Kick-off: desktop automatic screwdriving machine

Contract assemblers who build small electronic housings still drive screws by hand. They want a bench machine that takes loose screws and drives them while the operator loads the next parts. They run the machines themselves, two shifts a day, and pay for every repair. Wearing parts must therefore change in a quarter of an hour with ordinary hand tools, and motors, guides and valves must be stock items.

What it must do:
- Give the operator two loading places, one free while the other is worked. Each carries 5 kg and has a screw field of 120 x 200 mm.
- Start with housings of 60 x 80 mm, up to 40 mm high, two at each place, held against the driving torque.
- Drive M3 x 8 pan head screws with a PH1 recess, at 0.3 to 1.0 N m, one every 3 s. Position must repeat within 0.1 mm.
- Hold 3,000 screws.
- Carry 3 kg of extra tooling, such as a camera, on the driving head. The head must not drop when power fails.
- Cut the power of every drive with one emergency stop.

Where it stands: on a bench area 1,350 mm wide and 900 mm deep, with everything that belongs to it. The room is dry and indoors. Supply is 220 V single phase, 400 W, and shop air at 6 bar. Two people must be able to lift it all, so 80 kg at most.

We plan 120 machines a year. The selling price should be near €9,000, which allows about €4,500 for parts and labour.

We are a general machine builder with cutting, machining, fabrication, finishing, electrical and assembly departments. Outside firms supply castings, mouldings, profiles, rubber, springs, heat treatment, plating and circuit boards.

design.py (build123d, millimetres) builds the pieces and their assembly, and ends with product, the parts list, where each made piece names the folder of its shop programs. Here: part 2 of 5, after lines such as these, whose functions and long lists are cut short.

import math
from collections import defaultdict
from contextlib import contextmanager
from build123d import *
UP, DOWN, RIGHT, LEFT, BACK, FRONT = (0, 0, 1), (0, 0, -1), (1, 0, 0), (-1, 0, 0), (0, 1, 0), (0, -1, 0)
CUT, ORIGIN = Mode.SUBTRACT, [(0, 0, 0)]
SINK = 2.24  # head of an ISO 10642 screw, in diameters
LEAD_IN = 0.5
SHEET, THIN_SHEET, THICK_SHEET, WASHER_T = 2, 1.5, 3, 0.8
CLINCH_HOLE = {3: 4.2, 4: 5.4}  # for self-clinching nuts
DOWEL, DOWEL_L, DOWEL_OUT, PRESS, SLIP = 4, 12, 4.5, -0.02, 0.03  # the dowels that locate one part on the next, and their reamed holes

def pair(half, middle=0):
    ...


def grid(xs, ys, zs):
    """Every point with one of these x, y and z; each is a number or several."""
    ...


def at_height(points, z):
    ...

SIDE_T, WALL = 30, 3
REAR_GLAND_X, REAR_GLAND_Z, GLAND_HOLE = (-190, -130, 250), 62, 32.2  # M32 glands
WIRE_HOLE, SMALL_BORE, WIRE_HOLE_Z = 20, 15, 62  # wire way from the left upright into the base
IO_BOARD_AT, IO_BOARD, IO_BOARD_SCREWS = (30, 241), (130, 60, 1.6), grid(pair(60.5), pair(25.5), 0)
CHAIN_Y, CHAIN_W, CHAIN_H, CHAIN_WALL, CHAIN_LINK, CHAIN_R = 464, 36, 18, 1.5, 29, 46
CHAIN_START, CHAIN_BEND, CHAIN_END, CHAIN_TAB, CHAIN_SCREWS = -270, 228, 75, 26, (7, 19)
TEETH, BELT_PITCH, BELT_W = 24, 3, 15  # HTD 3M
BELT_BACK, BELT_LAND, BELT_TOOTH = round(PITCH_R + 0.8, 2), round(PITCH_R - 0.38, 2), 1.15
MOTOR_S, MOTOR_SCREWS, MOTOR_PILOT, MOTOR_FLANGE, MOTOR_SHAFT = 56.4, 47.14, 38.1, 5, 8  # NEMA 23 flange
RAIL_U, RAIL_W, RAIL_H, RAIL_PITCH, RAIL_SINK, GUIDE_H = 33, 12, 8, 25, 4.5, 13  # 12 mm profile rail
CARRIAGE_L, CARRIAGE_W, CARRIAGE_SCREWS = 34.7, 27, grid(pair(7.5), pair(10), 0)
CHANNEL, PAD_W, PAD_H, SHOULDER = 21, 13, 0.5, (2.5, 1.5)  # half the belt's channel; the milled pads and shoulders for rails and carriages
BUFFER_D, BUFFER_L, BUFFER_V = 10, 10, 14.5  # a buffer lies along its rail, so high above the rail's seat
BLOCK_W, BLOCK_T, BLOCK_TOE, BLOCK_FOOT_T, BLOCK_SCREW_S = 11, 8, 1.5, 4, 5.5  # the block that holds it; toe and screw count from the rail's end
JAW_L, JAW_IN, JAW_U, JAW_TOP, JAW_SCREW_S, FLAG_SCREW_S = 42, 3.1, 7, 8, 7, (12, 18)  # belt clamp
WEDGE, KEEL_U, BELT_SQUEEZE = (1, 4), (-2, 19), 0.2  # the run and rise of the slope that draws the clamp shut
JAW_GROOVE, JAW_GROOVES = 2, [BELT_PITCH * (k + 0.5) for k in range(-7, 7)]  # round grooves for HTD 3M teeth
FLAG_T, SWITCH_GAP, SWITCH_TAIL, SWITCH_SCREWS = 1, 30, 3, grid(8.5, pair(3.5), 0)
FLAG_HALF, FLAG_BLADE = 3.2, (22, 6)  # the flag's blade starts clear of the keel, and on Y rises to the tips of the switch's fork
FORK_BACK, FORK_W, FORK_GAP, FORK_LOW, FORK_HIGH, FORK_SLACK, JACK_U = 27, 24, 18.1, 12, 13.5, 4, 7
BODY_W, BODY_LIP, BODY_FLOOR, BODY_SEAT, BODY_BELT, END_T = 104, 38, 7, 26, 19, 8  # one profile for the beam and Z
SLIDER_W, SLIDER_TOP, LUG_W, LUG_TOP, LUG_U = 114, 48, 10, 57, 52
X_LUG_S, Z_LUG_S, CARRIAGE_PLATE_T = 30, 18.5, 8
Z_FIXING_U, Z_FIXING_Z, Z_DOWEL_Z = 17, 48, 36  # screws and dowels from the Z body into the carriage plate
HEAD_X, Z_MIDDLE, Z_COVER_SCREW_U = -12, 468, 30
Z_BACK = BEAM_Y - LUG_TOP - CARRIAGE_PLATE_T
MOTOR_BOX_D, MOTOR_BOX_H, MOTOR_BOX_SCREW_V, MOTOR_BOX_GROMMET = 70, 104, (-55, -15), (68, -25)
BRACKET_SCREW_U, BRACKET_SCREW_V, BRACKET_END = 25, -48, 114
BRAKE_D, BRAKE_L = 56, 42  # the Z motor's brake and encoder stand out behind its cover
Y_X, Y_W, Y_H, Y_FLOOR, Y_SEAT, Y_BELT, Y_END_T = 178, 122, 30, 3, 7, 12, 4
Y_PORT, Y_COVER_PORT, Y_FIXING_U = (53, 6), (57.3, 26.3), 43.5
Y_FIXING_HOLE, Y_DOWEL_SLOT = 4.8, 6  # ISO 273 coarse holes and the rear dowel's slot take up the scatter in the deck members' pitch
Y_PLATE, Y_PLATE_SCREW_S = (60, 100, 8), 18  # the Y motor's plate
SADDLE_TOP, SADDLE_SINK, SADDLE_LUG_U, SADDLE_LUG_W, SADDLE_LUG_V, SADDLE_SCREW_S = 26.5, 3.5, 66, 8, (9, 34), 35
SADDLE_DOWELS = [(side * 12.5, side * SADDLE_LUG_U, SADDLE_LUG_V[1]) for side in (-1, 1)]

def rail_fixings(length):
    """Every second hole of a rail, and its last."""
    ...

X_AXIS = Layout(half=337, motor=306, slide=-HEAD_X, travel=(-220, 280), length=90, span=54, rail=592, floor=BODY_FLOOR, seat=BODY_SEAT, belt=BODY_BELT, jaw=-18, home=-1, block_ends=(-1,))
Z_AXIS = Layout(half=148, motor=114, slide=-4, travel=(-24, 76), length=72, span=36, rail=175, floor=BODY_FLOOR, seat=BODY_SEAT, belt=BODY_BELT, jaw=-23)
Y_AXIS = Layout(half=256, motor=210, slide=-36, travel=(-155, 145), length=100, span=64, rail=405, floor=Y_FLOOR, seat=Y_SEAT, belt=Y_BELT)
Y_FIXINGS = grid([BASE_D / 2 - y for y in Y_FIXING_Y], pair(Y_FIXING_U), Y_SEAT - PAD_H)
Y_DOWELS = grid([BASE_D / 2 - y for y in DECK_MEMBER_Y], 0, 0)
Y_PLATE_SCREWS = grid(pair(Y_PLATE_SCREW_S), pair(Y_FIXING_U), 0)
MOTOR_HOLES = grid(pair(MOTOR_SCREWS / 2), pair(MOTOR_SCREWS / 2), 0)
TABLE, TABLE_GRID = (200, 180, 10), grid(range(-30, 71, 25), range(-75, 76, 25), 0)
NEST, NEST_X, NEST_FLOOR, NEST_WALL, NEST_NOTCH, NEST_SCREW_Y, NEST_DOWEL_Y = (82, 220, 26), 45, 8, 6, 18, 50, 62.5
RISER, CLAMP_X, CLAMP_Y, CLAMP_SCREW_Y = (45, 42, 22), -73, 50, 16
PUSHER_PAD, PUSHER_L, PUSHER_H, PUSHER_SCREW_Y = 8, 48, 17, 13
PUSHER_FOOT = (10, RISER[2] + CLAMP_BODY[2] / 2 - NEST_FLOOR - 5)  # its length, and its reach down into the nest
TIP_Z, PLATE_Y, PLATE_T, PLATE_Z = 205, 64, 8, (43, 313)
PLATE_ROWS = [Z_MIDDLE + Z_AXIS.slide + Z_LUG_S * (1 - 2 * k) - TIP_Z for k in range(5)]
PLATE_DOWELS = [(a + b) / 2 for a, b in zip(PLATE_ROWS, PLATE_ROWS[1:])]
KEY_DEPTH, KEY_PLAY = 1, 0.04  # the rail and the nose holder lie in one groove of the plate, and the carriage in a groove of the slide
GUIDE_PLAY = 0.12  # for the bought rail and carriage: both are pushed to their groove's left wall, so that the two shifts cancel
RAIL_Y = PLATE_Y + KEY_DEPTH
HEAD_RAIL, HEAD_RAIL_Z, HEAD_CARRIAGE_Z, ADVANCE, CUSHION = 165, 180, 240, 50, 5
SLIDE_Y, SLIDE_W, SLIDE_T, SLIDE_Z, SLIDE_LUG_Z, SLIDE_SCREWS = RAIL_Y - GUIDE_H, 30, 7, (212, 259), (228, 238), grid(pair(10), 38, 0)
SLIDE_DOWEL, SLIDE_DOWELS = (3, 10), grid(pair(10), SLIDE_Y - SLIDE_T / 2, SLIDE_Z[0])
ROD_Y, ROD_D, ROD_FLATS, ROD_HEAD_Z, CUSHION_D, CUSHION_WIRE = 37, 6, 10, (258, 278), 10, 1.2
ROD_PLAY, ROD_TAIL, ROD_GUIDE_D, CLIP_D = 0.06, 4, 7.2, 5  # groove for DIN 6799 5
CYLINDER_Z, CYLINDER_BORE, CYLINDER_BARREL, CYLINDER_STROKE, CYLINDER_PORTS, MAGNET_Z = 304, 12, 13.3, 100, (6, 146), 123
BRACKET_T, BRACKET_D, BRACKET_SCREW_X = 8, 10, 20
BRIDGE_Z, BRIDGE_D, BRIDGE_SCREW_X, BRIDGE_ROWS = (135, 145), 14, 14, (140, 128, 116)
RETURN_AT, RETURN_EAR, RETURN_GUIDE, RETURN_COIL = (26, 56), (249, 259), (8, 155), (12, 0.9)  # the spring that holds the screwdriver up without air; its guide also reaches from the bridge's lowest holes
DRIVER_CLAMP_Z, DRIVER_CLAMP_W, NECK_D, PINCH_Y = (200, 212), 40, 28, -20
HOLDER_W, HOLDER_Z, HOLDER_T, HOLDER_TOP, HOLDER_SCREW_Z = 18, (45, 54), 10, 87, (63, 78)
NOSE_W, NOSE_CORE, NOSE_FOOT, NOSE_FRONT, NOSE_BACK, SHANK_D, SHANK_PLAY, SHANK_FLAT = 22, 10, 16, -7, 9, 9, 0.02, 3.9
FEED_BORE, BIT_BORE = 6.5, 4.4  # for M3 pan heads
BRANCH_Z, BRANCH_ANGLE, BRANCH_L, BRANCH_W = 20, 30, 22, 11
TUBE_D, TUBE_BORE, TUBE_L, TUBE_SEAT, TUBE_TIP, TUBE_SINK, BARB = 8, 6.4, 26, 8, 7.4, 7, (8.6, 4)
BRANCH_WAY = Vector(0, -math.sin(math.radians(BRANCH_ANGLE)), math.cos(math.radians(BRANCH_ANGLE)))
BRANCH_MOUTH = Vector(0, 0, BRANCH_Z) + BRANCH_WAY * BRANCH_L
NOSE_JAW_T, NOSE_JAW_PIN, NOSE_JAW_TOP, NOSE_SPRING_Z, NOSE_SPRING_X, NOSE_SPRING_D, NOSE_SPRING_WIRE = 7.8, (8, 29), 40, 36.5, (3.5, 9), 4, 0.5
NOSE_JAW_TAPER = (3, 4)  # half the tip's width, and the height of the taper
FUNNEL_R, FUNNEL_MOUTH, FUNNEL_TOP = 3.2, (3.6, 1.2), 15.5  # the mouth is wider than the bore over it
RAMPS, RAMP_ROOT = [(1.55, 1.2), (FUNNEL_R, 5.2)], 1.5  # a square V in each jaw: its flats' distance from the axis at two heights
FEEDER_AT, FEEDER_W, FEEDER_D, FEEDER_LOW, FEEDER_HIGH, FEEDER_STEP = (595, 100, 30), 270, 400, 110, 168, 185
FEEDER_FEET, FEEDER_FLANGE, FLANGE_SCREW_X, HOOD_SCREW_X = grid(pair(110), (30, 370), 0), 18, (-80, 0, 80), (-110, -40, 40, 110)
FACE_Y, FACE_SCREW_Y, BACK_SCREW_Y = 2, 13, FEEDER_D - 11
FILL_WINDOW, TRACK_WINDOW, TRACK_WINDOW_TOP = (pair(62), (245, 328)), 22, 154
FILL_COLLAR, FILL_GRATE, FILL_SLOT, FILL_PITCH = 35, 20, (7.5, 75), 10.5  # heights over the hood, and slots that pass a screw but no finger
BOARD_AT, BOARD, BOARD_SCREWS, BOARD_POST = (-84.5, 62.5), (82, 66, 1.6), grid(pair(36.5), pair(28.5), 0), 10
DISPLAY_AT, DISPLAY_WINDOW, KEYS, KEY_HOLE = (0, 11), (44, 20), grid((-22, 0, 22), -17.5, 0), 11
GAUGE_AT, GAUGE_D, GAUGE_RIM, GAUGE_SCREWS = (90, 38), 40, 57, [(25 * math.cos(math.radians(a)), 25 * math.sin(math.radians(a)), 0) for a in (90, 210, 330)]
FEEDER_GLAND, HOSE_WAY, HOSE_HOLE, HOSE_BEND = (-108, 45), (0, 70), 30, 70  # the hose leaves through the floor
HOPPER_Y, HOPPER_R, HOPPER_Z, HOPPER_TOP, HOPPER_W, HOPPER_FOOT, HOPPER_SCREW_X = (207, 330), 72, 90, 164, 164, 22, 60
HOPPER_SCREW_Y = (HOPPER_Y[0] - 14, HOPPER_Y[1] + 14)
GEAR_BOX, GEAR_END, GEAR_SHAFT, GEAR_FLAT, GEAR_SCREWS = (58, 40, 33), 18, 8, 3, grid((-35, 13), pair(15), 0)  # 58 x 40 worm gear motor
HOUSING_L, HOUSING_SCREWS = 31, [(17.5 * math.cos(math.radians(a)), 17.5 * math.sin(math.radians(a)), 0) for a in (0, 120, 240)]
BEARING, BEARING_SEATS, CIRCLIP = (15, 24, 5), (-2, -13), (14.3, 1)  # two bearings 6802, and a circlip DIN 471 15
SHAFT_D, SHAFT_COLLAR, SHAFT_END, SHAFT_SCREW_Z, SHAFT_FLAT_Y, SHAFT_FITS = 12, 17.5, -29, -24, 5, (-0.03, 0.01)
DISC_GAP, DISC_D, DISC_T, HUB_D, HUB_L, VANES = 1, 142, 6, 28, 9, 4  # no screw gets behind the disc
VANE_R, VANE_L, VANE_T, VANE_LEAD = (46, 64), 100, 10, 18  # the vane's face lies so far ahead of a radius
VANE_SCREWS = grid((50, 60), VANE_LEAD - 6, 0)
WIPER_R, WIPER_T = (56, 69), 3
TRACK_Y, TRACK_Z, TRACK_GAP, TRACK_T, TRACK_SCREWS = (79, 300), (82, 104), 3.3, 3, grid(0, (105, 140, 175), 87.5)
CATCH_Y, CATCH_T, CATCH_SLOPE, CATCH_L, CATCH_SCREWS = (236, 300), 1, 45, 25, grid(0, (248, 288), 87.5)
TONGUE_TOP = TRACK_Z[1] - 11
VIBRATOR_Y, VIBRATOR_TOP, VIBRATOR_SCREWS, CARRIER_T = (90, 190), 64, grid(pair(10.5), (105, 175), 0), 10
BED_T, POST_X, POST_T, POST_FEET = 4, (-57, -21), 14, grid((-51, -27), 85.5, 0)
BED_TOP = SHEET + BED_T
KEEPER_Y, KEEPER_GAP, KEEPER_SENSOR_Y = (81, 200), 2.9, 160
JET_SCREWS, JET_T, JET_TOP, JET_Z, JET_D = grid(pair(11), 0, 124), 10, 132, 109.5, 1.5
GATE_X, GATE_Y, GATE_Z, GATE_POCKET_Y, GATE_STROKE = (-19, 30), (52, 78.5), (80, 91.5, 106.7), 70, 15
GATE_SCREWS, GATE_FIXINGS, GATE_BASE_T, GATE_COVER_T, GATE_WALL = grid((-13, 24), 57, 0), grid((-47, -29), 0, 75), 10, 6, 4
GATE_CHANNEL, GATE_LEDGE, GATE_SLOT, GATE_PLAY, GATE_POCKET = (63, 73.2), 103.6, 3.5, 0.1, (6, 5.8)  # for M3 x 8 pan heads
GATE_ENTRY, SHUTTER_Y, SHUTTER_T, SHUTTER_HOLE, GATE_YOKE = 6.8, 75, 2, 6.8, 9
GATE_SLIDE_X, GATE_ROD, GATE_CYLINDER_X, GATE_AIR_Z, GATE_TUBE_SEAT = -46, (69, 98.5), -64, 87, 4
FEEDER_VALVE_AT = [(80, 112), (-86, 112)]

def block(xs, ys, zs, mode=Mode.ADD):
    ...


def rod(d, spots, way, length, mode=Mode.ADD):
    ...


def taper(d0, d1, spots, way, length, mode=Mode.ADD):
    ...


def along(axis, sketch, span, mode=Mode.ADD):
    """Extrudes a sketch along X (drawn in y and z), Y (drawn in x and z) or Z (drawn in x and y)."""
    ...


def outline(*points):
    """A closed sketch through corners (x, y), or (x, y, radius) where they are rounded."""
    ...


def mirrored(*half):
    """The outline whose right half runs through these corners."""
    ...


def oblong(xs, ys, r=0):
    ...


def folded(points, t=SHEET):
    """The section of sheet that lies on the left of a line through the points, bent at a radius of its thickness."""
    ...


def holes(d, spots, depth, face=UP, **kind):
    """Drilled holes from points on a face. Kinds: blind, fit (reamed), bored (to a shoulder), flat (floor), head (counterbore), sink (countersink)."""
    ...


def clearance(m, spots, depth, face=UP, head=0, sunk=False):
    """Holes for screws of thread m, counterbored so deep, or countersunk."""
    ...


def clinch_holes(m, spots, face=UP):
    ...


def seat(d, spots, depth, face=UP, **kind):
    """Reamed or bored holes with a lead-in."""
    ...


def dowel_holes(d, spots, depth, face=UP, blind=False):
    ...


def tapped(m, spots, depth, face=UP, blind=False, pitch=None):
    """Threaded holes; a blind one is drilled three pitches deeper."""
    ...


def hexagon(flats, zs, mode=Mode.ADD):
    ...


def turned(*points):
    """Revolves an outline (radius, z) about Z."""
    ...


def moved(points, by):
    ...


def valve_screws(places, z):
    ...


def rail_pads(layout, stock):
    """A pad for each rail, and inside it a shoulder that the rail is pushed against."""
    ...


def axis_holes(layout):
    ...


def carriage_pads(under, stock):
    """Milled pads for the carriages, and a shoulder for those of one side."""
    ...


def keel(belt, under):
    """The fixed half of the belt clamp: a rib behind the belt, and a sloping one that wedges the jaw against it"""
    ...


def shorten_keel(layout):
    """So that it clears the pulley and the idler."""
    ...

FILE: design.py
def make_carriage_plate():
    with BuildPart() as plate:
        along("Z", oblong(pair(X_AXIS.length / 2), pair(SLIDER_W / 2), 2), (0, CARRIAGE_PLATE_T))
        clearance(4, grid(pair(X_LUG_S), pair(LUG_U), CARRIAGE_PLATE_T), CARRIAGE_PLATE_T, head=4.3)
        tapped(4, grid(pair(Z_FIXING_U), pair(Z_FIXING_Z), CARRIAGE_PLATE_T), CARRIAGE_PLATE_T)
        dowel_holes(DOWEL + PRESS, grid(0, pair(Z_DOWEL_Z), CARRIAGE_PLATE_T), CARRIAGE_PLATE_T)
        dowel_holes(DOWEL + SLIP, grid(0, pair(LUG_U), 0), CARRIAGE_PLATE_T, DOWN)
    return plate.part


def make_z_motor_cover():
    half, top = BODY_W / 2, Z_AXIS.half + END_T
    with BuildPart() as cover:
        along("X", folded([(-half, -0.3), (-half, -MOTOR_BOX_D), (half, -MOTOR_BOX_D), (half, -0.3)]), (top - MOTOR_BOX_H, top))
        for side in (-1, 1):
            clearance(3, grid(top - END_T / 2, side * half, MOTOR_BOX_SCREW_V), SHEET, (0, side, 0))
        holes(WIRE_HOLE, [(MOTOR_BOX_GROMMET[0], -half, MOTOR_BOX_GROMMET[1])], SHEET, FRONT)
        holes(BRAKE_D + 2, [(Z_AXIS.motor, 0, -MOTOR_BOX_D)], SHEET, DOWN)
    return cover.part


def make_chain_bracket():
    """Lies on the Z top plate and carries the moving end of the chain. Its origin is over the middle of the Z body's back."""
    rear, near = CHAIN_Y + CHAIN_W / 2 + 5 - Z_BACK, -BRACKET_SCREW_V - 12
    with BuildPart() as bracket:
        along("X", folded([(rear, -11), (rear, SHEET), (near, SHEET)]), (-40, BRACKET_END - HEAD_X))
        along("Z", oblong((BODY_W / 2, 200), (0, CHAIN_Y - CHAIN_W / 2 - Z_BACK), 5), (0, SHEET), CUT)
        clearance(4, grid(pair(BRACKET_SCREW_U), -BRACKET_SCREW_V, SHEET), SHEET)
        clinch_holes(4, grid([CHAIN_END - HEAD_X - x for x in CHAIN_SCREWS], CHAIN_Y - Z_BACK, SHEET))
    return bracket.part


def y_body_section(stock=0):
    half, shelf = Y_W / 2, Y_SEAT - PAD_H
    with BuildSketch() as section:
        add(mirrored((half, 0, 0.5), (half, 16, 0.5), (half - WALL, 16, 0.5), (half - WALL, 12), (48, 12, 0.5), (48, shelf), (CHANNEL, shelf, 0.5), (CHANNEL, Y_FLOOR, 0.4)))
        with Locations(*[(u, Y_PORT[1]) for u in pair(Y_PORT[0])]):
            Circle(1.65, mode=CUT)
        rail_pads(Y_AXIS, stock)
    return section.sketch


def make_y_body():
    with BuildPart() as body:
        along("X", y_body_section(), pair(Y_AXIS.half))
        axis_holes(Y_AXIS)
        holes(28, [(Y_AXIS.motor, 0, Y_FLOOR)], Y_FLOOR)
        dowel_holes(DOWEL + SLIP, Y_DOWELS[:1], Y_FLOOR, DOWN)
        with BuildSketch():
            with Locations(Y_DOWELS[1]):
                SlotOverall(Y_DOWEL_SLOT, DOWEL + SLIP)
        extrude(amount=Y_FLOOR, mode=CUT)
        chamfer(body.edges(Select.LAST).group_by(Axis.Z)[0], LEAD_IN)
        along("Z", oblong((-Y_AXIS.half - 10, Y_AXIS.idler + 14), pair(FORK_W / 2 + 0.5), 3.5), (0, Y_FLOOR), CUT)  # guides the idler fork
        holes(Y_FIXING_HOLE, Y_FIXINGS, Y_SEAT - PAD_H)
        clearance(4, moved(Y_PLATE_SCREWS, (Y_AXIS.motor, 0, Y_SEAT - PAD_H)), Y_SEAT - PAD_H)
        for end in (-1, 1):
            tapped(4, grid(end * Y_AXIS.half, pair(Y_PORT[0]), Y_PORT[1]), 9, (end, 0, 0), blind=True)
    return body.part


def y_cover_section():
    half = Y_W / 2
    with BuildSketch() as section:
        add(mirrored((half - 7.5, Y_H - 2.5, 0.5), (half - 7.5, Y_H - 7.2, 1), (half, Y_H - 7.2, 0.5), (half, Y_H, 1.5)))
        with Locations((0, Y_H)):
            with GridLocations(24, 0, 4, 1):  # lines along the top
                Rectangle(1.2, 0.6, mode=CUT)
    return section.sketch


def make_y_cover():
    with BuildPart() as cover:
        along("X", y_cover_section(), pair(Y_AXIS.half))
        for end in (-1, 1):
            tapped(3, grid(end * Y_AXIS.half, pair(Y_COVER_PORT[0]), Y_COVER_PORT[1]), 7, (end, 0, 0), blind=True)
    return cover.part


def y_end_plate():
    along("Z", mirrored((Y_W / 2, 0, 0.5), (Y_W / 2, Y_H, 1.5)), (0, Y_END_T))
    clearance(4, grid(pair(Y_PORT[0]), Y_PORT[1], Y_END_T), Y_END_T)
    clearance(3, grid(pair(Y_COVER_PORT[0]), Y_COVER_PORT[1], Y_END_T), Y_END_T)


def make_y_front_plate():
    with BuildPart() as plate:
        y_end_plate()
    return plate.part


def make_y_rear_plate():
    with BuildPart() as plate:
        y_end_plate()
        clearance(4, grid(pair(JACK_U), Y_BELT, Y_END_T), Y_END_T)
    return plate.part


def make_y_motor_plate():
    """Hangs the motor under the Y body, in a window of the deck"""
    length, width, t = Y_PLATE
    with BuildPart() as plate:
        along("Z", oblong(pair(length / 2), pair(width / 2), 3), (0, t))
        seat(MOTOR_PILOT + 0.1, [(0, 0, 0)], t, DOWN)
        tapped(4, MOTOR_HOLES + Y_PLATE_SCREWS, t, DOWN)
        clearance(3, moved(at_height(Y_AXIS.switch_screws, t), (-Y_AXIS.motor, 0, 0)), t)  # for the tips of the home switch's screws
    return plate.part


def saddle_section(stock=0):
    """A plate on the carriages whose wings pass under the cover's edges and rise to the table."""
    under, inner, outer = Y_SEAT + GUIDE_H, *pair(SADDLE_LUG_W / 2, SADDLE_LUG_U)
    low, high = SADDLE_LUG_V
    with BuildSketch() as section:
        add(mirrored((47.5, under), (49, 17), (inner, 17), (inner, low, 1), (outer, low, 1), (outer, high + stock), (inner, high + stock), (inner, 22), (53, 22), (51.5, SADDLE_TOP)))
        keel(Y_BELT, under)
        carriage_pads(under, stock)
    return section.sketch


def make_y_saddle():
    with BuildPart() as saddle:
        along("X", saddle_section(), pair(Y_AXIS.length / 2))
        shorten_keel(Y_AXIS)
        clearance(3, at_height(Y_AXIS.carriage_screws + Y_AXIS.jaw_screws, SADDLE_TOP), SADDLE_TOP - Y_SEAT - GUIDE_H, head=SADDLE_SINK)
        tapped(4, grid(pair(SADDLE_SCREW_S), pair(SADDLE_LUG_U), SADDLE_LUG_V[1]), 9, blind=True)
        dowel_holes(DOWEL + PRESS, SADDLE_DOWELS, DOWEL_L - DOWEL_OUT, blind=True)
        rod(32, [(Y_AXIS.length / 2 + 6, 0, Y_SEAT + GUIDE_H)], UP, 2.5, CUT)  # clears the pulley's flange at the buffers
    return saddle.part


def make_belt_jaw():
    """Takes seven teeth of each end of the belt. Its two screws draw it up the keel's slope, which squeezes the belt against the rib"""
    r, (run, rise) = JAW_GROOVE / 2, WEDGE
    with BuildPart() as jaw:
        along("X", outline((JAW_IN, -BELT_W / 2), (BELT_LAND, -BELT_W / 2), (BELT_LAND, JAW_TOP), (JAW_IN + run, JAW_TOP), (JAW_IN, JAW_TOP - rise)), pair(JAW_L / 2))
        with BuildSketch() as grooves:
            with Locations(*[(s, BELT_LAND) for s in JAW_GROOVES]):
                SlotCenterToCenter(2 * (BELT_TOOTH - r), JAW_GROOVE, rotation=90)
        along("Z", grooves.sketch, (-BELT_W / 2, JAW_TOP), CUT)
        tapped(3, grid(pair(JAW_SCREW_S), JAW_U, JAW_TOP), 8, blind=True)
        tapped(3, grid([end * s for end in (-1, 1) for s in FLAG_SCREW_S], JAW_IN, 0), 4.4, FRONT, blind=True)
    return jaw.part


def make_home_flag():
    """Its blade cuts the switch's beam, which lies just inside the fork's tips."""
    root, tip, (step, top) = FLAG_SCREW_S[0] - 4, SWITCH_GAP + 6, FLAG_BLADE
    with BuildPart() as flag:
        along("Y", outline((root, -FLAG_HALF, 1), (tip, -FLAG_HALF, 1), (tip, top, 1), (step, top, 1), (step, FLAG_HALF, 1), (root, FLAG_HALF, 1)), (JAW_IN - FLAG_T, JAW_IN))
        clearance(3, grid(FLAG_SCREW_S, JAW_IN, 0), FLAG_T, BACK)
    return flag.part


def make_idler_fork():
    """Two jack screws draw it toward the end plate and tighten the belt"""
    with BuildPart() as fork:
        block((-FORK_BACK, 7), pair(FORK_W / 2), (-FORK_LOW, FORK_HIGH))
        half = FORK_GAP / 2
        along("Y", outline((-16, -half, 3.5), (5.5, -half), (7, -half - 0.6), (7, half + 0.6), (5.5, half), (-16, half, 3.5)), pair(FORK_W / 2), CUT)
        holes(4.98, [(0, 0, FORK_HIGH)], FORK_HIGH + FORK_LOW, fit=True, sink=5.6)
        tapped(4, grid(-FORK_BACK, pair(JACK_U), 0), FORK_BACK - 16, LEFT)
    return fork.part


def make_buffer_block():
    """Holds a buffer in line with the slide, with its face over the rail's end"""
    back, top = BUFFER_L + BLOCK_T, BUFFER_V + BUFFER_D / 2
    with BuildPart() as holder:
        along("Y", outline((BLOCK_TOE, 0), (back, 0), (back, top), (BUFFER_L, top), (BUFFER_L, BLOCK_FOOT_T), (BLOCK_TOE, BLOCK_FOOT_T)), pair(BLOCK_W / 2))
        clearance(4, [(BLOCK_SCREW_S, 0, BLOCK_FOOT_T)], BLOCK_FOOT_T)
        tapped(4, [(BUFFER_L, 0, BUFFER_V)], BLOCK_T, LEFT)
    return holder.part


def coil(outer, wire, length):
    with BuildPart() as spring:
        rod(outer, [(0, 0, 0)], UP, length)
        rod(outer - 2 * wire, [(0, 0, 0)], UP, length, CUT)
    return spring.part


# ---------------------------------------------------------------- Tables


def make_table():
    length, depth, t = TABLE
    with BuildPart() as table:
        along("Z", oblong(pair(length / 2), pair(depth / 2), 2), (0, t))
        clearance(4, grid(pair(SADDLE_LUG_U), pair(SADDLE_SCREW_S), t), t, head=4.5)
        tapped(5, at_height(TABLE_GRID, t), t)
        tapped(4, grid(CLAMP_X, [y + v for y in pair(CLAMP_Y) for v in pair(CLAMP_SCREW_Y)], t), t)
        dowel_holes(6 + PRESS, grid(NEST_X, pair(NEST_DOWEL_Y), t), t)
        dowel_holes(DOWEL + SLIP, [(u, -s, 0) for s, u, _ in SADDLE_DOWELS], DOWEL_OUT + 1, DOWN, blind=True)
    return table.part


def make_nest():
    """Two pockets for the work, with finger notches inside and a way for each pusher outside."""
    width, length, high = NEST
    with BuildPart() as nest:
        along("Z", oblong(pair(width / 2), pair(length / 2), 1), (0, high))
        for end in (-1, 1):
            along("Z", oblong(pair(width / 2 - NEST_WALL), (end * 7, end * (length / 2 - 9)), 5.5), (NEST_FLOOR, high), CUT)
            block((-width / 2, 0), (end * (CLAMP_Y - 24), end * (CLAMP_Y + 24)), (NEST_FLOOR + 4, high), CUT)
            block((0, width / 2), (end * 22, end * 62), (NEST_NOTCH, high), CUT)
            block(pair(width / 2), (end * 78, end * 92), (NEST_NOTCH, high), CUT)
            rod(8, grid(width / 2 - NEST_WALL - 2.8, (end * 9.8, end * (length / 2 - 11.8)), NEST_FLOOR), UP, high, CUT)  # relieves the corners for sharp-edged work
        clearance(5, grid(0, pair(NEST_SCREW_Y), NEST_FLOOR), NEST_FLOOR, head=5.2)
        holes(6.2, grid(0, pair(NEST_DOWEL_Y), NEST_FLOOR), NEST_FLOOR)
    return nest.part


def make_clamp_riser():
    with BuildPart() as riser:
        along("Z", oblong(pair(RISER[0] / 2), pair(RISER[1] / 2), 4), (0, RISER[2]))
        clearance(4, grid(0, pair(CLAMP_SCREW_Y), RISER[2]), RISER[2])
    return riser.part


def make_pusher():
    with BuildPart() as pusher:
        along("Z", outline((0, -19), (PUSHER_PAD, -19), (PUSHER_PAD, -5, 3.5), (PUSHER_L, -5, 2), (PUSHER_L, 5, 2), (PUSHER_PAD, 5, 3.5), (PUSHER_PAD, 19), (0, 19)), pair(PUSHER_H / 2))
        along("Z", oblong((PUSHER_L - PUSHER_FOOT[0], PUSHER_L), pair(5), 2), (-PUSHER_FOOT[1], 0))
        clearance(3, grid(0, pair(PUSHER_SCREW_Y), 0), PUSHER_PAD, LEFT)
    return pusher.part


# ---------------------------------------------------------------- Head


def make_head_plate():
    rail, holder, back = (RAIL_W + GUIDE_PLAY) / 2, (HOLDER_W + KEY_PLAY) / 2, PLATE_Y + PLATE_T
    with BuildPart() as plate:
        along("Y", oblong(pair(SLIDER_W / 2), PLATE_Z, 1.5), (PLATE_Y, back))
        along("Y", oblong(pair(rail), (0, HEAD_RAIL_Z + HEAD_RAIL / 2 + 6), 5.5), (PLATE_Y, RAIL_Y), CUT)
        along("Y", oblong(pair(holder), (0, HOLDER_TOP + 6), 5.5), (PLATE_Y, RAIL_Y), CUT)
        clearance(4, grid(pair(LUG_U), PLATE_Y, PLATE_ROWS), PLATE_T, FRONT, head=4.3)  # five rows set the head's height
        dowel_holes(DOWEL + SLIP, grid(pair(LUG_U), back, PLATE_DOWELS), DOWEL_OUT + 1, BACK, blind=True)
        tapped(3, grid(0, RAIL_Y, [HEAD_RAIL_Z + s for s in rail_fixings(HEAD_RAIL)]), back - RAIL_Y, FRONT)
        tapped(4, grid(0, RAIL_Y, HOLDER_SCREW_Z), back - RAIL_Y, FRONT)
        tapped(4, grid(pair(BRACKET_SCREW_X), PLATE_Y, CYLINDER_Z - BRACKET_T / 2) + grid(pair(BRIDGE_SCREW_X), PLATE_Y, BRIDGE_ROWS), PLATE_T, FRONT)
    return plate.part


def make_cylinder_bracket():
    with BuildPart() as bracket:
        along("Z", mirrored((BRACKET_SCREW_X + 6, PLATE_Y), (BRACKET_SCREW_X + 6, PLATE_Y - BRACKET_D, 1), (12, PLATE_Y - BRACKET_D, 3.5), (12, ROD_Y - 12, 8)), (CYLINDER_Z - BRACKET_T, CYLINDER_Z))
        holes(16.5, [(0, ROD_Y, CYLINDER_Z)], BRACKET_T)  # for an ISO 6432 nose: the cylinder is lined up and turned, then locked by its nut
        clearance(4, grid(pair(BRACKET_SCREW_X), PLATE_Y, CYLINDER_Z - BRACKET_T / 2), BRACKET_D, BACK)
    return bracket.part


def make_stop_bridge():
    """Straddles the rail and carries the screw that limits the bit's depth."""
    half, front = BRIDGE_SCREW_X + 6, PLATE_Y - BRIDGE_D
    with BuildPart() as bridge:
        along("Z", mirrored((6, ROD_Y - 7, 3), (6, front, 3.5), (half, front, 1), (half, PLATE_Y), (8.5, PLATE_Y), (8.5, PLATE_Y - RAIL_H - 2, 3.5)), BRIDGE_Z)
        block((half - 2, RETURN_AT[0] + 7), (front, PLATE_Y), BRIDGE_Z)  # the return spring's seat
        tapped(4, [(0, ROD_Y, BRIDGE_Z[1])], BRIDGE_Z[1] - BRIDGE_Z[0])
        dowel_holes(RETURN_GUIDE[0] + PRESS, [(*RETURN_AT, BRIDGE_Z[1])], BRIDGE_Z[1] - BRIDGE_Z[0])
        clearance(4, grid(pair(BRIDGE_SCREW_X), PLATE_Y, BRIDGE_ROWS[0]), BRIDGE_D, BACK)
    return bridge.part


def make_driver_slide():
    """Rides on the head's carriage: a lug for the push rod, and a foot for the screwdriver's clamp."""
    face = SLIDE_Y - SLIDE_T
    with BuildPart() as slide:
        along("Y", oblong(pair(SLIDE_W / 2), SLIDE_Z, 1), (face, SLIDE_Y + KEY_DEPTH))
        block(pair((CARRIAGE_W + GUIDE_PLAY) / 2), (SLIDE_Y, SLIDE_Y + KEY_DEPTH), SLIDE_Z, CUT)
        along("Y", oblong(pair(SLIDE_W / 2), (SLIDE_Z[0], SLIDE_Z[0] + 6), 1), (ROD_Y - 7, face))
        along("Y", oblong(pair(6.3), SLIDE_LUG_Z, 1), (ROD_Y - 7, face))
        block((SLIDE_W / 2 - 1, RETURN_AT[0] + 7), (face, RETURN_AT[1] + 6.5), RETURN_EAR)  # an ear for the return spring
        holes(RETURN_GUIDE[0] + 0.6, [(*RETURN_AT, RETURN_EAR[1])], RETURN_EAR[1] - RETURN_EAR[0])
        clearance(3, [(u, face, HEAD_CARRIAGE_Z + s) for s, u, _ in CARRIAGE_SCREWS], SLIDE_T, FRONT)
        seat(ROD_D, [(0, ROD_Y, SLIDE_LUG_Z[1])], SLIDE_LUG_Z[1] - SLIDE_LUG_Z[0])
        tapped(4, at_height(SLIDE_SCREWS, SLIDE_Z[0]), 6, DOWN)
        dowel_holes(SLIDE_DOWEL[0] + PRESS, SLIDE_DOWELS, SLIDE_DOWEL[1] - DOWEL_OUT, DOWN, blind=True)
    return slide.part


def make_push_rod():
    """Screws on to the cylinder's rod, presses the slide down through a spring and lifts it by a clip."""
    r, (low, top), clip = (ROD_D - ROD_PLAY) / 2, ROD_HEAD_Z, SLIDE_LUG_Z[0]
    tip, stop, groove, guide = clip - ROD_TAIL, SLIDE_LUG_Z[1] + CUSHION, CLIP_D / 2, ROD_GUIDE_D / 2
    with BuildPart() as part:
        turned((0, tip), (r - 0.5, tip), (r, tip + 0.5), (r, clip - 0.8), (groove, clip - 0.8), (groove, clip), (r, clip), (r, stop), (guide, stop), (guide, low), (0, low))
        hexagon(ROD_FLATS, ROD_HEAD_Z)
        tapped(6, [(0, 0, top)], 13.5, blind=True)
    return part.part


def make_cushion_spring():
    return coil(CUSHION_D, CUSHION_WIRE, ROD_HEAD_Z[0] - SLIDE_LUG_Z[1])


def make_return_spring():
    return coil(*RETURN_COIL, RETURN_EAR[0] - BRIDGE_Z[1])


def make_return_guide():
    """Stands in the stop bridge and keeps the return spring straight"""
    return make_dowel(*RETURN_GUIDE)


def make_driver_clamp():
    half, (low, top) = DRIVER_CLAMP_W / 2, DRIVER_CLAMP_Z
    with BuildPart() as clamp:
        along("Z", mirrored((11, PINCH_Y - 6, 1), (11, PINCH_Y + 5), (half, -8, 6), (half, 20, 6), (SLIDE_W / 2 + 1, 30), (SLIDE_W / 2 + 1, SLIDE_Y, 1)), DRIVER_CLAMP_Z)
        seat(NECK_D, [(0, 0, top)], top - low)
        block(pair(1.25), (PINCH_Y - 6, 0), DRIVER_CLAMP_Z, CUT)  # slit
        clearance(4, [(11, PINCH_Y, (low + top) / 2)], 11, RIGHT)
        tapped(4, [(-11, PINCH_Y, (low + top) / 2)], 11 - 1.25, LEFT)
        clearance(4, at_height(SLIDE_SCREWS, low), top - low, DOWN, head=5.5)
        dowel_holes(SLIDE_DOWEL[0] + SLIP, SLIDE_DOWELS, DOWEL_OUT + 1, blind=True)
    return clamp.part


def make_nose_holder():
    half, (low, top) = HOLDER_W / 2, HOLDER_Z
    with BuildPart() as holder:
        along("Z", mirrored((half, -half, half - 0.5), (half, RAIL_Y)), HOLDER_Z)
        block(pair(half), (RAIL_Y - HOLDER_T, RAIL_Y), (low, HOLDER_TOP))
        seat(SHANK_D, [(0, 0, low)], top - low, DOWN)
        tapped(3, [(half, 0, (low + top) / 2)], half - SHANK_FLAT, RIGHT)
        clearance(4, grid(0, RAIL_Y, HOLDER_SCREW_Z), HOLDER_T, BACK)
    return holder.part


def make_nose_body():
    """The bit passes straight down; the screw comes in by the branch and falls between the jaws."""
    top, across = HOLDER_Z[0], Vector(0, BRANCH_WAY.Z, -BRANCH_WAY.Y) * BRANCH_W / 2
    upper, lower = BRANCH_MOUTH + across, BRANCH_MOUTH - across
    with BuildPart() as nose:
        along("X", outline((NOSE_BACK, top), (-5.3, top), (upper.Y, upper.Z, 3.3), (lower.Y, lower.Z, 0.5), (-11, 26, 6), (-6, NOSE_FOOT), (6, NOSE_FOOT), (NOSE_BACK, 22, 6)), pair(NOSE_W / 2))
        rod(SHANK_D - SHANK_PLAY, [(0, 0, top)], UP, HOLDER_Z[1] - top)
        block((SHANK_FLAT, SHANK_D), pair(SHANK_D), pair(3.3, sum(HOLDER_Z) / 2), CUT)  # the set screw's flat turns the branch to the front
        for side in (-1, 1):
            block((side * NOSE_CORE / 2, side * NOSE_W), pair(NOSE_JAW_T / 2 + 0.1), (0, top), CUT)
            block((side * BRANCH_W / 2, side * NOSE_W), (-NOSE_W, NOSE_FRONT), (0, top), CUT)
            holes(NOSE_SPRING_D + 0.2, [(side * NOSE_CORE / 2, 0, NOSE_SPRING_Z)], NOSE_CORE / 2 - NOSE_SPRING_X[0], (side, 0, 0), blind=True, flat=True)
        holes(FEED_BORE, [BRANCH_MOUTH], BRANCH_L, BRANCH_WAY, blind=True, flat=True, head=(TUBE_D + 0.1, TUBE_SEAT))
        holes(BIT_BORE, [(0, 0, HOLDER_Z[1])], HOLDER_Z[1] - BRANCH_Z, sink=BIT_BORE + 1)
        holes(FEED_BORE + 0.2, [(0, 0, NOSE_FOOT)], BRANCH_Z - NOSE_FOOT + 4, DOWN, blind=True, flat=True)
        holes(2, grid(pair(NOSE_JAW_PIN[0]), NOSE_BACK, NOSE_JAW_PIN[1]), NOSE_BACK - NOSE_FRONT, BACK)  # through, so that a punch drives the pins out
    return nose.part


def funnel():
    """The room in one jaw: a round bore that runs out in two flat ramps."""
    (land, knee), (mouth, lead) = RAMPS[0], FUNNEL_MOUTH
    with BuildPart() as room:
        for distance, z in ((land, 0), *RAMPS):
            apex = distance * math.sqrt(2)
            with BuildSketch(Plane.XY.offset(z)):
                add(outline((-1, -apex - 1), (apex, 0, RAMP_ROOT), (-1, apex + 1)))
        loft(ruled=True)
        block((-1, FUNNEL_R), pair(FUNNEL_R), (RAMPS[1][1], FUNNEL_TOP))
        rod(2 * FUNNEL_R, ORIGIN, UP, FUNNEL_TOP, Mode.INTERSECT)
        taper(2 * mouth, 2 * FUNNEL_R, [(0, 0, FUNNEL_TOP)], DOWN, lead)
    return room.part


def make_nose_jaw():
    """Holds the screw by its head, with 4 mm of its shank out, until the bit pushes it through."""
    core, lip, half, room = NOSE_CORE / 2, FUNNEL_TOP, NOSE_JAW_T / 2, funnel()
    with BuildPart() as jaw:
        along("Y", outline((0.05, 0), (3.2, 0), (8, 11, 10), (11.5, 21, 10), (11.5, NOSE_JAW_TOP, 2), (7.5, NOSE_JAW_TOP), (7.5, 33.5), (core + 0.6, 31), (core + 0.6, 24), (core, 22), (core, lip, 0.8), (0.05, lip)), pair(half))
        along("X", mirrored((NOSE_JAW_TAPER[0], 0), (half, NOSE_JAW_TAPER[1]), (half, NOSE_JAW_TOP)), (0, NOSE_W), Mode.INTERSECT)
        add(room, mode=CUT)
        holes(2.3, [(NOSE_JAW_PIN[0], half, NOSE_JAW_PIN[1])], NOSE_JAW_T, BACK)
        holes(NOSE_SPRING_D + 0.2, [(7.5, 0, NOSE_SPRING_Z)], NOSE_SPRING_X[1] - 7.5, LEFT, blind=True, flat=True)
    return jaw.part


def make_jaw_spring():
    return coil(NOSE_SPRING_D, NOSE_SPRING_WIRE, NOSE_SPRING_X[1] - NOSE_SPRING_X[0])


def make_feed_tube():
    """Has a barb for the hose, and is countersunk at both ends, so that no head catches."""
    r, (barb, long) = TUBE_D / 2, BARB
    with BuildPart() as tube:
        turned((0, 0), (r, 0), (r, TUBE_L - long), (barb / 2, TUBE_L - long), (TUBE_TIP / 2, TUBE_L), (0, TUBE_L))
        for z, face in ((0, DOWN), (TUBE_L, UP)):
            holes(TUBE_BORE, [(0, 0, z)], TUBE_L / 2, face, sink=TUBE_SINK)
    return tube.part


# ---------------------------------------------------------------- Feeder


def make_feeder_shell():
    """The floor and the two stepped sides."""
    half, low, step = FEEDER_W / 2, FEEDER_LOW - SHEET, FEEDER_STEP + SHEET
    with BuildPart() as shell:
        along("Y", folded([(-half, FEEDER_HIGH - SHEET), (-half, 0), (half, 0), (half, FEEDER_HIGH - SHEET)]), (0, FEEDER_D))
        along("X", outline((-1, low), (step, low, 2 * SHEET), (step, FEEDER_HIGH - SHEET, SHEET), (step + 10, FEEDER_HIGH - SHEET), (step + 10, FEEDER_HIGH), (-1, FEEDER_HIGH)), pair(half), CUT)
        clearance(5, FEEDER_FEET, SHEET, DOWN)
        clinch_holes(4, grid(pair(HOPPER_SCREW_X), HOPPER_SCREW_Y, 0), DOWN)
        clinch_holes(3, valve_screws(FEEDER_VALVES, 0), DOWN)
        clearance(3, grid(FLANGE_SCREW_X, (FACE_SCREW_Y, BACK_SCREW_Y), 0), SHEET, DOWN)
        clearance(4, VIBRATOR_SCREWS + POST_FEET, SHEET, DOWN)
        holes(HOSE_HOLE, [(*HOSE_WAY, 0)], SHEET, DOWN)
    return shell.part


FEEDER_VALVES = [Location((*at, SHEET), 90) for at in FEEDER_VALVE_AT]


def make_feeder_hood():
    w = TRACK_WINDOW
    with BuildPart() as hood:
        along("X", folded([(FEEDER_D, FEEDER_HIGH), (FEEDER_STEP, FEEDER_HIGH), (FEEDER_STEP, FEEDER_LOW), (0, FEEDER_LOW)]), pair(FEEDER_W / 2))
        along("Z", oblong(*FILL_WINDOW, 3), (FEEDER_HIGH - SHEET, FEEDER_HIGH), CUT)
        along("Z", outline((-50, 49, 2), (42, 49, 2), (42, 81, 2), (w, 81, 2), (w, FEEDER_STEP + 3), (-w, FEEDER_STEP + 3), (-w, 120, 2), (-32, 120, 2), (-32, 81, 2), (-50, 81, 2)), (FEEDER_LOW - SHEET, FEEDER_LOW + 5), CUT)
        along("Y", oblong(pair(w), (FEEDER_LOW - 10, TRACK_WINDOW_TOP), 2), (FEEDER_STEP - 3, FEEDER_STEP + SHEET), CUT)
        clearance(3, grid(HOOD_SCREW_X, BACK_SCREW_Y, FEEDER_HIGH), SHEET)
    return hood.part


def make_filling_collar():
    """A strip bent round the filling window and closed by a weld"""
    (left, right), (front, back) = FILL_WINDOW
    span = (FEEDER_HIGH, FEEDER_HIGH + FILL_COLLAR)
    with BuildPart() as collar:
        along("Z", oblong((left - SHEET, right + SHEET), (front - SHEET, back + SHEET), 2 * SHEET), span)
        along("Z", oblong(*FILL_WINDOW, SHEET), span, CUT)
    return collar.part


def make_filling_grate():
    """Lets screws into the hopper and keeps fingers from the vanes"""
    span, (wide, long) = (FEEDER_HIGH + FILL_GRATE, FEEDER_HIGH + FILL_GRATE + SHEET), FILL_SLOT
    with BuildPart() as grate:
        along("Z", oblong(*FILL_WINDOW, 3), span)
        for k in range(-5, 6):
            along("Z", oblong(pair(wide / 2, FILL_PITCH * k), pair(long / 2, sum(FILL_WINDOW[1]) / 2), 2), span, CUT)
    return grate.part


def make_feeder_face():
    t, top, inside = THIN_SHEET, FEEDER_LOW - SHEET, FACE_Y + FEEDER_FLANGE
    on = lambda points, at: [(at[0] + x, FACE_Y, at[1] + z) for x, z, _ in points]
    with BuildPart() as face:
        along("X", folded([(inside, top), (FACE_Y, top), (FACE_Y, SHEET), (inside, SHEET)], t), pair(FEEDER_W / 2 - 2 * SHEET - 0.2))
        along("Y", oblong(pair(DISPLAY_WINDOW[0] / 2, BOARD_AT[0] + DISPLAY_AT[0]), pair(DISPLAY_WINDOW[1] / 2, BOARD_AT[1] + DISPLAY_AT[1]), 1), (FACE_Y, FACE_Y + t), CUT)
        holes(KEY_HOLE, on(KEYS, BOARD_AT), t, FRONT)
        clearance(3, on(BOARD_SCREWS, BOARD_AT), t, FRONT)
        holes(GAUGE_D + 0.5, on([(0, 0, 0)], GAUGE_AT), t, FRONT)
        clearance(3, on(GAUGE_SCREWS, GAUGE_AT), t, FRONT)
        clinch_holes(3, grid(FLANGE_SCREW_X, FACE_SCREW_Y, SHEET), DOWN)
    return face.part


def make_feeder_back():
    top, inside = FEEDER_HIGH - SHEET, FEEDER_D - FEEDER_FLANGE
    with BuildPart() as back:
        along("X", folded([(inside, SHEET), (FEEDER_D, SHEET), (FEEDER_D, top), (inside, top)]), pair(FEEDER_W / 2 - 2 * SHEET - 0.2))
        holes(GLAND_HOLE, [(FEEDER_GLAND[0], FEEDER_D, FEEDER_GLAND[1])], SHEET, BACK)
        clinch_holes(3, grid(FLANGE_SCREW_X, BACK_SCREW_Y, SHEET), DOWN)
        clinch_holes(3, grid(HOOD_SCREW_X, BACK_SCREW_Y, top))
    return back.part


def circuit_board(size, screws):
    with BuildPart() as board:
        along("Z", oblong(pair(size[0] / 2), pair(size[1] / 2), 2), (0, size[2]))
        holes(3.2, at_height(screws, size[2]), size[2])
    return board.part

def make_feeder_board():
    return circuit_board(BOARD, BOARD_SCREWS)


def make_interface_board():
    """Isolates the controller's inputs and switches the valves, the feeder and the screwdriver"""
    return circuit_board(IO_BOARD, IO_BOARD_SCREWS)


def make_hopper_trough():
    with BuildPart() as trough:
        with BuildSketch() as section:
            for r, mode in ((HOPPER_R + THIN_SHEET, Mode.ADD), (HOPPER_R, CUT)):
                with Locations((0, HOPPER_Z)):
                    Circle(r, mode=mode)
                add(oblong(pair(r), (HOPPER_Z, HOPPER_TOP)), mode=mode)
        along("Y", section.sketch, HOPPER_Y)
    return trough.part


def make_hopper_front():
    y = HOPPER_Y[0]
    with BuildPart() as wall:
        along("X", folded([(y - HOPPER_FOOT, SHEET), (y, SHEET), (y, HOPPER_TOP)]), pair(HOPPER_W / 2))
        along("Y", oblong(pair(TRACK_GAP / 2 + TRACK_T + 1), (TRACK_Z[0] - 1, HOPPER_TOP + 2), 1), (y - SHEET, y), CUT)  # the track is lowered into it
        clearance(4, grid(pair(HOPPER_SCREW_X), HOPPER_SCREW_Y[0], SHEET), SHEET, DOWN)
        holes(4.5, moved(JET_SCREWS, (0, y, 0)), SHEET, BACK)  # with room to set the jet block's height
    return wall.part


def make_hopper_back():
    y = HOPPER_Y[1]
    with BuildPart() as wall:
        along("X", folded([(y, HOPPER_TOP), (y, SHEET), (y + HOPPER_FOOT, SHEET)]), pair(HOPPER_W / 2))
        holes(SHAFT_COLLAR + 1.5, [(0, y, HOPPER_Z)], SHEET, FRONT)
        clearance(3, [(x, y, HOPPER_Z + z) for x, z, _ in HOUSING_SCREWS], SHEET, FRONT, sunk=True)
        clearance(4, grid(pair(HOPPER_SCREW_X), HOPPER_SCREW_Y[1], SHEET), SHEET, DOWN)
    return wall.part


VANE_PLACES = [Location((0, 0, 0), 30 + 360 * k / VANES) for k in range(VANES)]
DISC_SCREWS = [tuple((place * Location(p)).position) for place in VANE_PLACES for p in at_height(VANE_SCREWS, -DISC_T)]
DISC_BACK = SHEET + DISC_GAP  # along the impeller's axis, z counts forward from the outer face of the hopper's back


def make_bearing_housing():
    """Carries the impeller on the hopper's back, and its motor"""
    (length, width, _), (_, outer, wide), (front, rear) = GEAR_BOX, BEARING, BEARING_SEATS
    with BuildPart() as housing:
        along("Z", oblong((GEAR_END - length - 2, GEAR_END + 4), pair(width / 2 + 2), 3), (-HOUSING_L, 0))
        holes(outer - 2, ORIGIN, HOUSING_L)
        seat(outer, ORIGIN, wide - front, blind=True, bored=True)
        seat(outer, [(0, 0, -HOUSING_L)], HOUSING_L + rear, DOWN, blind=True, bored=True)
        clearance(4, GEAR_SCREWS, HOUSING_L, head=HOUSING_L - 15)
        tapped(3, HOUSING_SCREWS, 8, blind=True)
        holes(6, [(0, width / 2 + 2, SHAFT_SCREW_Z)], width / 2 - 9, BACK)  # for the set screw and its key
    return housing.part


def make_impeller_shaft():
    """Runs in the two bearings, and takes the motor's shaft in its rear end"""
    r, journal, collar, (groove, wide) = (SHAFT_D + SHAFT_FITS[0]) / 2, (BEARING[0] + SHAFT_FITS[1]) / 2, SHAFT_COLLAR / 2, CIRCLIP
    nose, clip = DISC_BACK + DISC_T + HUB_L, BEARING_SEATS[1] - BEARING[2]
    with BuildPart() as shaft:
        turned((0, nose), (r - 0.5, nose), (r, nose - 0.5), (r, DISC_BACK), (collar, DISC_BACK), (collar, BEARING_SEATS[0]), (journal, BEARING_SEATS[0]), (journal, clip),
               (groove / 2, clip), (groove / 2, clip - wide - 0.1), (journal, clip - wide - 0.1), (journal, SHAFT_END + 0.5), (journal - 0.5, SHAFT_END), (0, SHAFT_END))
        block(pair(r), (SHAFT_FLAT_Y, SHAFT_D), (DISC_BACK + DISC_T, nose), CUT)
        seat(GEAR_SHAFT, [(0, 0, SHAFT_END)], 14, DOWN, blind=True)
        tapped(4, [(0, journal, SHAFT_SCREW_Z)], journal - 3, BACK)
    return shaft.part


def make_impeller_disc():
    with BuildPart() as disc:
        turned((0, -DISC_T), (DISC_D / 2, -DISC_T), (DISC_D / 2, 0), (HUB_D / 2, 0, 1), (HUB_D / 2, HUB_L), (0, HUB_L))
        seat(SHAFT_D, [(0, 0, -DISC_T)], DISC_T + HUB_L, DOWN)
        tapped(5, [(0, HUB_D / 2, HUB_L / 2 + 0.3)], HUB_D / 2 - 5, BACK)
        clearance(4, DISC_SCREWS, DISC_T, DOWN, sunk=True)
    return disc.part


def make_impeller_vane():
    """A bar without a lip: near the top of its turn, the screws that it lifts slide off it inward, on to the catch plates"""
    with BuildPart() as vane:
        block(VANE_R, (VANE_LEAD - VANE_T, VANE_LEAD), (0, VANE_L))
        block((WIPER_R[0], VANE_R[1]), (VANE_LEAD - WIPER_T, VANE_LEAD), (0, VANE_L), CUT)
        tapped(4, VANE_SCREWS, 12, DOWN, blind=True)
    return vane.part


def make_wiper():
    with BuildPart() as wiper:
        block(WIPER_R, (VANE_LEAD - WIPER_T, VANE_LEAD), (0, VANE_L))
    return wiper.part


def make_jet_block():
    """Lets only hanging screws out of the hopper; a puff of air at each shot blows the others off the track"""
    low, middle = TRACK_Z[1] + KEEPER_GAP, JET_T / 2
    with BuildPart() as jet:
        block(pair(16), (0, JET_T), (low, JET_TOP))
        tapped(3, JET_SCREWS, JET_T, FRONT)
        tapped(5, [(0, middle, JET_TOP)], 6, blind=True)
        holes(2.5, [(0, middle, JET_TOP)], JET_TOP - JET_Z + 0.3, blind=True)
        holes(JET_D, [(0, JET_T, JET_Z)], middle - 1, BACK)
    return jet.part


def make_track_strip():
    """Screws hang by their heads between two of these."""
    with BuildPart() as strip:
        along("X", oblong(TRACK_Y, TRACK_Z, 1), (0, TRACK_T))
        clearance(3, TRACK_SCREWS + CATCH_SCREWS, TRACK_T, LEFT)
    return strip.part


def make_catch_plate():
    """Two of these make a V on the track, under the vanes; they end before the jet"""
    x, knee, slope = TRACK_GAP / 2 + TRACK_T, TRACK_Z[1] + 0.3, math.radians(CATCH_SLOPE)
    middle = sum(CATCH_Y) / 2
    with BuildPart() as plate:
        along("Y", folded([(x + CATCH_L * math.cos(slope), knee + CATCH_L * math.sin(slope)), (x, knee), (x, TRACK_Z[0])], CATCH_T), [y - middle for y in CATCH_Y])
        clearance(3, moved(CATCH_SCREWS, (x, -middle, 0)), CATCH_T, LEFT)
    return plate.part


def make_track_spacer():
    """Keeps the strips apart at their free end"""
    with BuildPart() as spacer:
        block(pair(TRACK_GAP / 2), CATCH_Y, (TRACK_Z[0], TONGUE_TOP))
        clearance(3, moved(CATCH_SCREWS, (TRACK_GAP / 2, 0, 0)), TRACK_GAP, RIGHT)
    return spacer.part


def make_track_carrier():
    tongue, web, top = TRACK_GAP / 2, TRACK_GAP / 2 + TRACK_T, VIBRATOR_TOP + CARRIER_T
    with BuildPart() as carrier:
        along("Y", mirrored((15, VIBRATOR_TOP), (15, top), (web, top), (web, TRACK_Z[0]), (tongue, TRACK_Z[0]), (tongue, TONGUE_TOP)), VIBRATOR_Y)
        clearance(4, at_height(VIBRATOR_SCREWS, top), CARRIER_T)
        clearance(3, moved(TRACK_SCREWS, (tongue, 0, 0)), TRACK_GAP, RIGHT)
    return carrier.part


def make_track_keeper():
    """Lies over the heads, so that the screws can't ride up."""
    x, top = TRACK_GAP / 2 + TRACK_T + THIN_SHEET, TRACK_Z[1] + KEEPER_GAP + THIN_SHEET
    with BuildPart() as keeper:
        along("Y", folded([(x, TRACK_Z[0]), (x, top), (-9, top)], THIN_SHEET), KEEPER_Y)
        clearance(3, moved(TRACK_SCREWS, (x, 0, 0)), THIN_SHEET, RIGHT)
        tapped(4, [(0, KEEPER_SENSOR_Y, top)], THIN_SHEET, pitch=0.5)  # the sensor's fine thread
    return keeper.part


def make_track_bed():
    """Ties the escapement's post to the vibrator, so that the hand-over is set on the bench and keeps its setting"""
    (left, right), front, back, half = POST_X, VIBRATOR_Y[0], HOPPER_Y[0] - HOPPER_FOOT - 2, 19
    with BuildPart() as bed:
        along("Z", outline((left, GATE_Y[1], 2), (right, GATE_Y[1], 2), (right, front, 2), (half, front, 2), (half, back, 2), (-half, back, 2), (left, 120, 10)), (SHEET, BED_TOP))
        clearance(4, at_height(VIBRATOR_SCREWS + POST_FEET, BED_TOP), BED_T)
        clearance(4, at_height(BED_SCREWS, SHEET), BED_T, DOWN, sunk=True)
    return bed.part


BED_SCREWS = [(sum(POST_X) / 2, POST_FEET[0][1], 0), (0, sum(VIBRATOR_Y) / 2, 0)]


def make_escapement_post():
    with BuildPart() as post:
        block(POST_X, (GATE_Y[1], GATE_Y[1] + POST_T), (BED_TOP, GATE_Z[0]))
        tapped(4, at_height(POST_FEET + BED_SCREWS[:1], BED_TOP), 10, DOWN, blind=True)
        tapped(4, moved(GATE_FIXINGS, (0, GATE_Y[1], 0)), POST_T, FRONT)
    return post.part


def make_escapement_base():
    top, left = GATE_Z[0], GATE_CYLINDER_X
    with BuildPart() as base:
        block((left, GATE_X[1]), GATE_Y, (top - GATE_BASE_T, top))
        block((left, left + GATE_WALL), GATE_Y, (top, GATE_ROD[1] + 8))
        holes(8.2, [(left, *GATE_ROD)], GATE_WALL, LEFT)
        holes(5.5, moved(GATE_FIXINGS, (0, GATE_Y[0], 0)), GATE_Y[1] - GATE_Y[0], FRONT)  # room to set the ledge to the track, in height and sideways
        tapped(4, at_height(GATE_SCREWS, top), GATE_BASE_T)
        holes(TUBE_D + 2, [(GATE_STROKE, GATE_POCKET_Y, top)], GATE_BASE_T)
    return base.part


def make_escapement_outlet():
    """The air comes into the drop hole under the slide's shutter"""
    y, (low, top, _) = GATE_POCKET_Y, GATE_Z
    with BuildPart() as outlet:
        block(GATE_X, GATE_Y, (low, top))
        holes(TUBE_BORE, [(GATE_STROKE, y, top)], top - low, sink=TUBE_BORE + 1.2)
        holes(TUBE_D + 0.1, [(GATE_STROKE, y, low)], GATE_TUBE_SEAT, DOWN, blind=True, flat=True)
        clearance(4, at_height(GATE_SCREWS, top), top - low)
        tapped(5, [(GATE_STROKE, GATE_Y[0], GATE_AIR_Z)], 6, FRONT, blind=True)
        holes(2, [(GATE_STROKE, GATE_Y[0], GATE_AIR_Z)], y - GATE_Y[0] - 2, FRONT)
    return outlet.part


def make_escapement_body():
    """A screw comes off the track on to a ledge, and hangs there by its head in a slot that turns a corner and ends in the drop hole.
    The next one waits wholly on the ledge, with room to be pushed back"""
    y, (_, low, top), half, rear = GATE_POCKET_Y, GATE_Z, GATE_SLOT / 2, GATE_Y[1]
    with BuildPart() as body:
        block(GATE_X, GATE_Y, (low, top))
        block(GATE_X, GATE_CHANNEL, (GATE_LEDGE, top), CUT)
        block(GATE_X, (GATE_CHANNEL[0], SHUTTER_Y), (low, low + SHUTTER_T), CUT)
        block(pair(GATE_ENTRY / 2), (y, rear), (GATE_LEDGE, top), CUT)
        along("Z", outline((-half - 0.5, rear), (-half, rear - 1.5), (-half, y - half, half - 0.1), (GATE_STROKE, y - half), (GATE_STROKE, y + half), (half, y + half, 0.5),
                           (half, rear - 1.5), (half + 0.5, rear)), (low, top), CUT)
        rod(TUBE_BORE, [(GATE_STROKE, y, low)], UP, top - low, CUT)
        clearance(4, at_height(GATE_SCREWS, top), top - low)
    return body.part


def make_escapement_slide():
    """A fork. Its upper prong takes one head along the ledge while its flank holds the next back; drawn back, its lower prong shuts the drop hole for the air pulse"""
    (width, depth), (_, low, top), play = GATE_POCKET, GATE_Z, GATE_PLAY
    flank, end = GATE_CHANNEL[1] - play, GATE_STROKE + 6
    with BuildPart() as slide:
        block((GATE_SLIDE_X, end), (GATE_CHANNEL[0] + play, SHUTTER_Y - play), (low + play / 2, top - play))
        along("Y", oblong((GATE_SLIDE_X + GATE_YOKE, end + 10), (low + SHUTTER_T - play / 2, GATE_LEDGE + play), 3.5), GATE_Y, CUT)
        along("Z", outline((GATE_SLIDE_X, GATE_Y[1]), (GATE_SLIDE_X, flank), (-width / 2 - 1, flank), (-width / 2, flank - 0.6), (-width / 2, flank - depth, 2.7), (width / 2, flank - depth, 2.7),
                           (width / 2, flank), (end, flank), (end, GATE_Y[1])), (GATE_LEDGE - 3.5, top), CUT)
        holes(SHUTTER_HOLE, [(0, GATE_POCKET_Y, low + play / 2)], SHUTTER_T - play, DOWN)
        tapped(4, [(GATE_SLIDE_X, *GATE_ROD)], GATE_YOKE, LEFT)
    return slide.part


def make_escapement_cover():
    low, top = GATE_Z[2], GATE_Z[2] + GATE_COVER_T
    with BuildPart() as cover:
        along("Z", oblong(GATE_X, GATE_Y, 1), (low, top))
        clearance(4, at_height(GATE_SCREWS, top), GATE_COVER_T)
        tapped(4, [(0, GATE_POCKET_Y, top)], GATE_COVER_T, pitch=0.5)  # the sensor's fine thread
    return cover.part


# ---------------------------------------------------------------- Bought fasteners

CAP_HEAD, HEX_KEY, NUT_FLATS = {3: 5.5, 4: 7, 5: 8.5, 6: 10}, {3: 2.5, 4: 3, 5: 4, 6: 5}, {3: 5.5, 4: 7, 5: 8, 6: 10, 10: 16}


def shank(m, length):
    return (0, -length), (0.38 * m, -length), (m / 2, 0.12 * m - length)


def make_cap_screw(m, length):
    r = CAP_HEAD[m] / 2
    with BuildPart() as screw:
        turned(*shank(m, length), (m / 2, 0), (r, 0), (r, 0.9 * m), (r - 0.1 * m, m), (0, m))
        hexagon(HEX_KEY[m], (0.45 * m, m), CUT)
    return screw.part


def make_button_screw(m, length):
    with BuildPart() as screw:
        turned(*shank(m, length), (m / 2, 0), (0.95 * m, 0), (0.95 * m, 0.2 * m, 0.2 * m), (0.42 * m, 0.55 * m), (0, 0.55 * m))
        hexagon(HEX_KEY[m] - 0.5, (0.15 * m, m), CUT)
    return screw.part


def make_countersunk_screw(m, length):
    with BuildPart() as screw:
        turned(*shank(m, length), (m / 2, (1 - SINK) * m / 2), (SINK * m / 2, 0), (0, 0))
        hexagon(HEX_KEY[m] - 0.5, (-0.4 * m, 0), CUT)
    return screw.part


def make_set_screw(m, length):
    with BuildPart() as screw:
        turned(*shank(m, length), (m / 2, 0), (0, 0))
        hexagon(m / 2, (-m / 2, 0), CUT)
    return screw.part


def make_nut(m, high, flats=None, pitch=None):
    with BuildPart() as nut:
        hexagon(flats or NUT_FLATS[m], (0, high))
        tapped(m, [(0, 0, high)], high, pitch=pitch)
    return nut.part


def make_lock_nut(m):
    flats, steel, high = NUT_FLATS[m], 0.6 * (m + 1), m + 1
    with BuildPart() as nut:
        hexagon(flats, (0, steel))
        taper(0.95 * flats, 0.8 * flats, [(0, 0, steel)], UP, high - steel)
        holes(m, [(0, 0, high)], high)
    return nut.part


def make_clinch_nut(m, d, high):
    with BuildPart() as nut:
        rod(d, ORIGIN, UP, high)
        rod(CLINCH_HOLE[m], ORIGIN, DOWN, 0.9)
        tapped(m, [(0, 0, high)], high + 0.9)
    return nut.part


def make_dowel(d, length):
    with BuildPart() as dowel:
        rod(d, ORIGIN, UP, length)
        chamfer(dowel.edges().filter_by(GeomType.CIRCLE), d / 10)
    return dowel.part
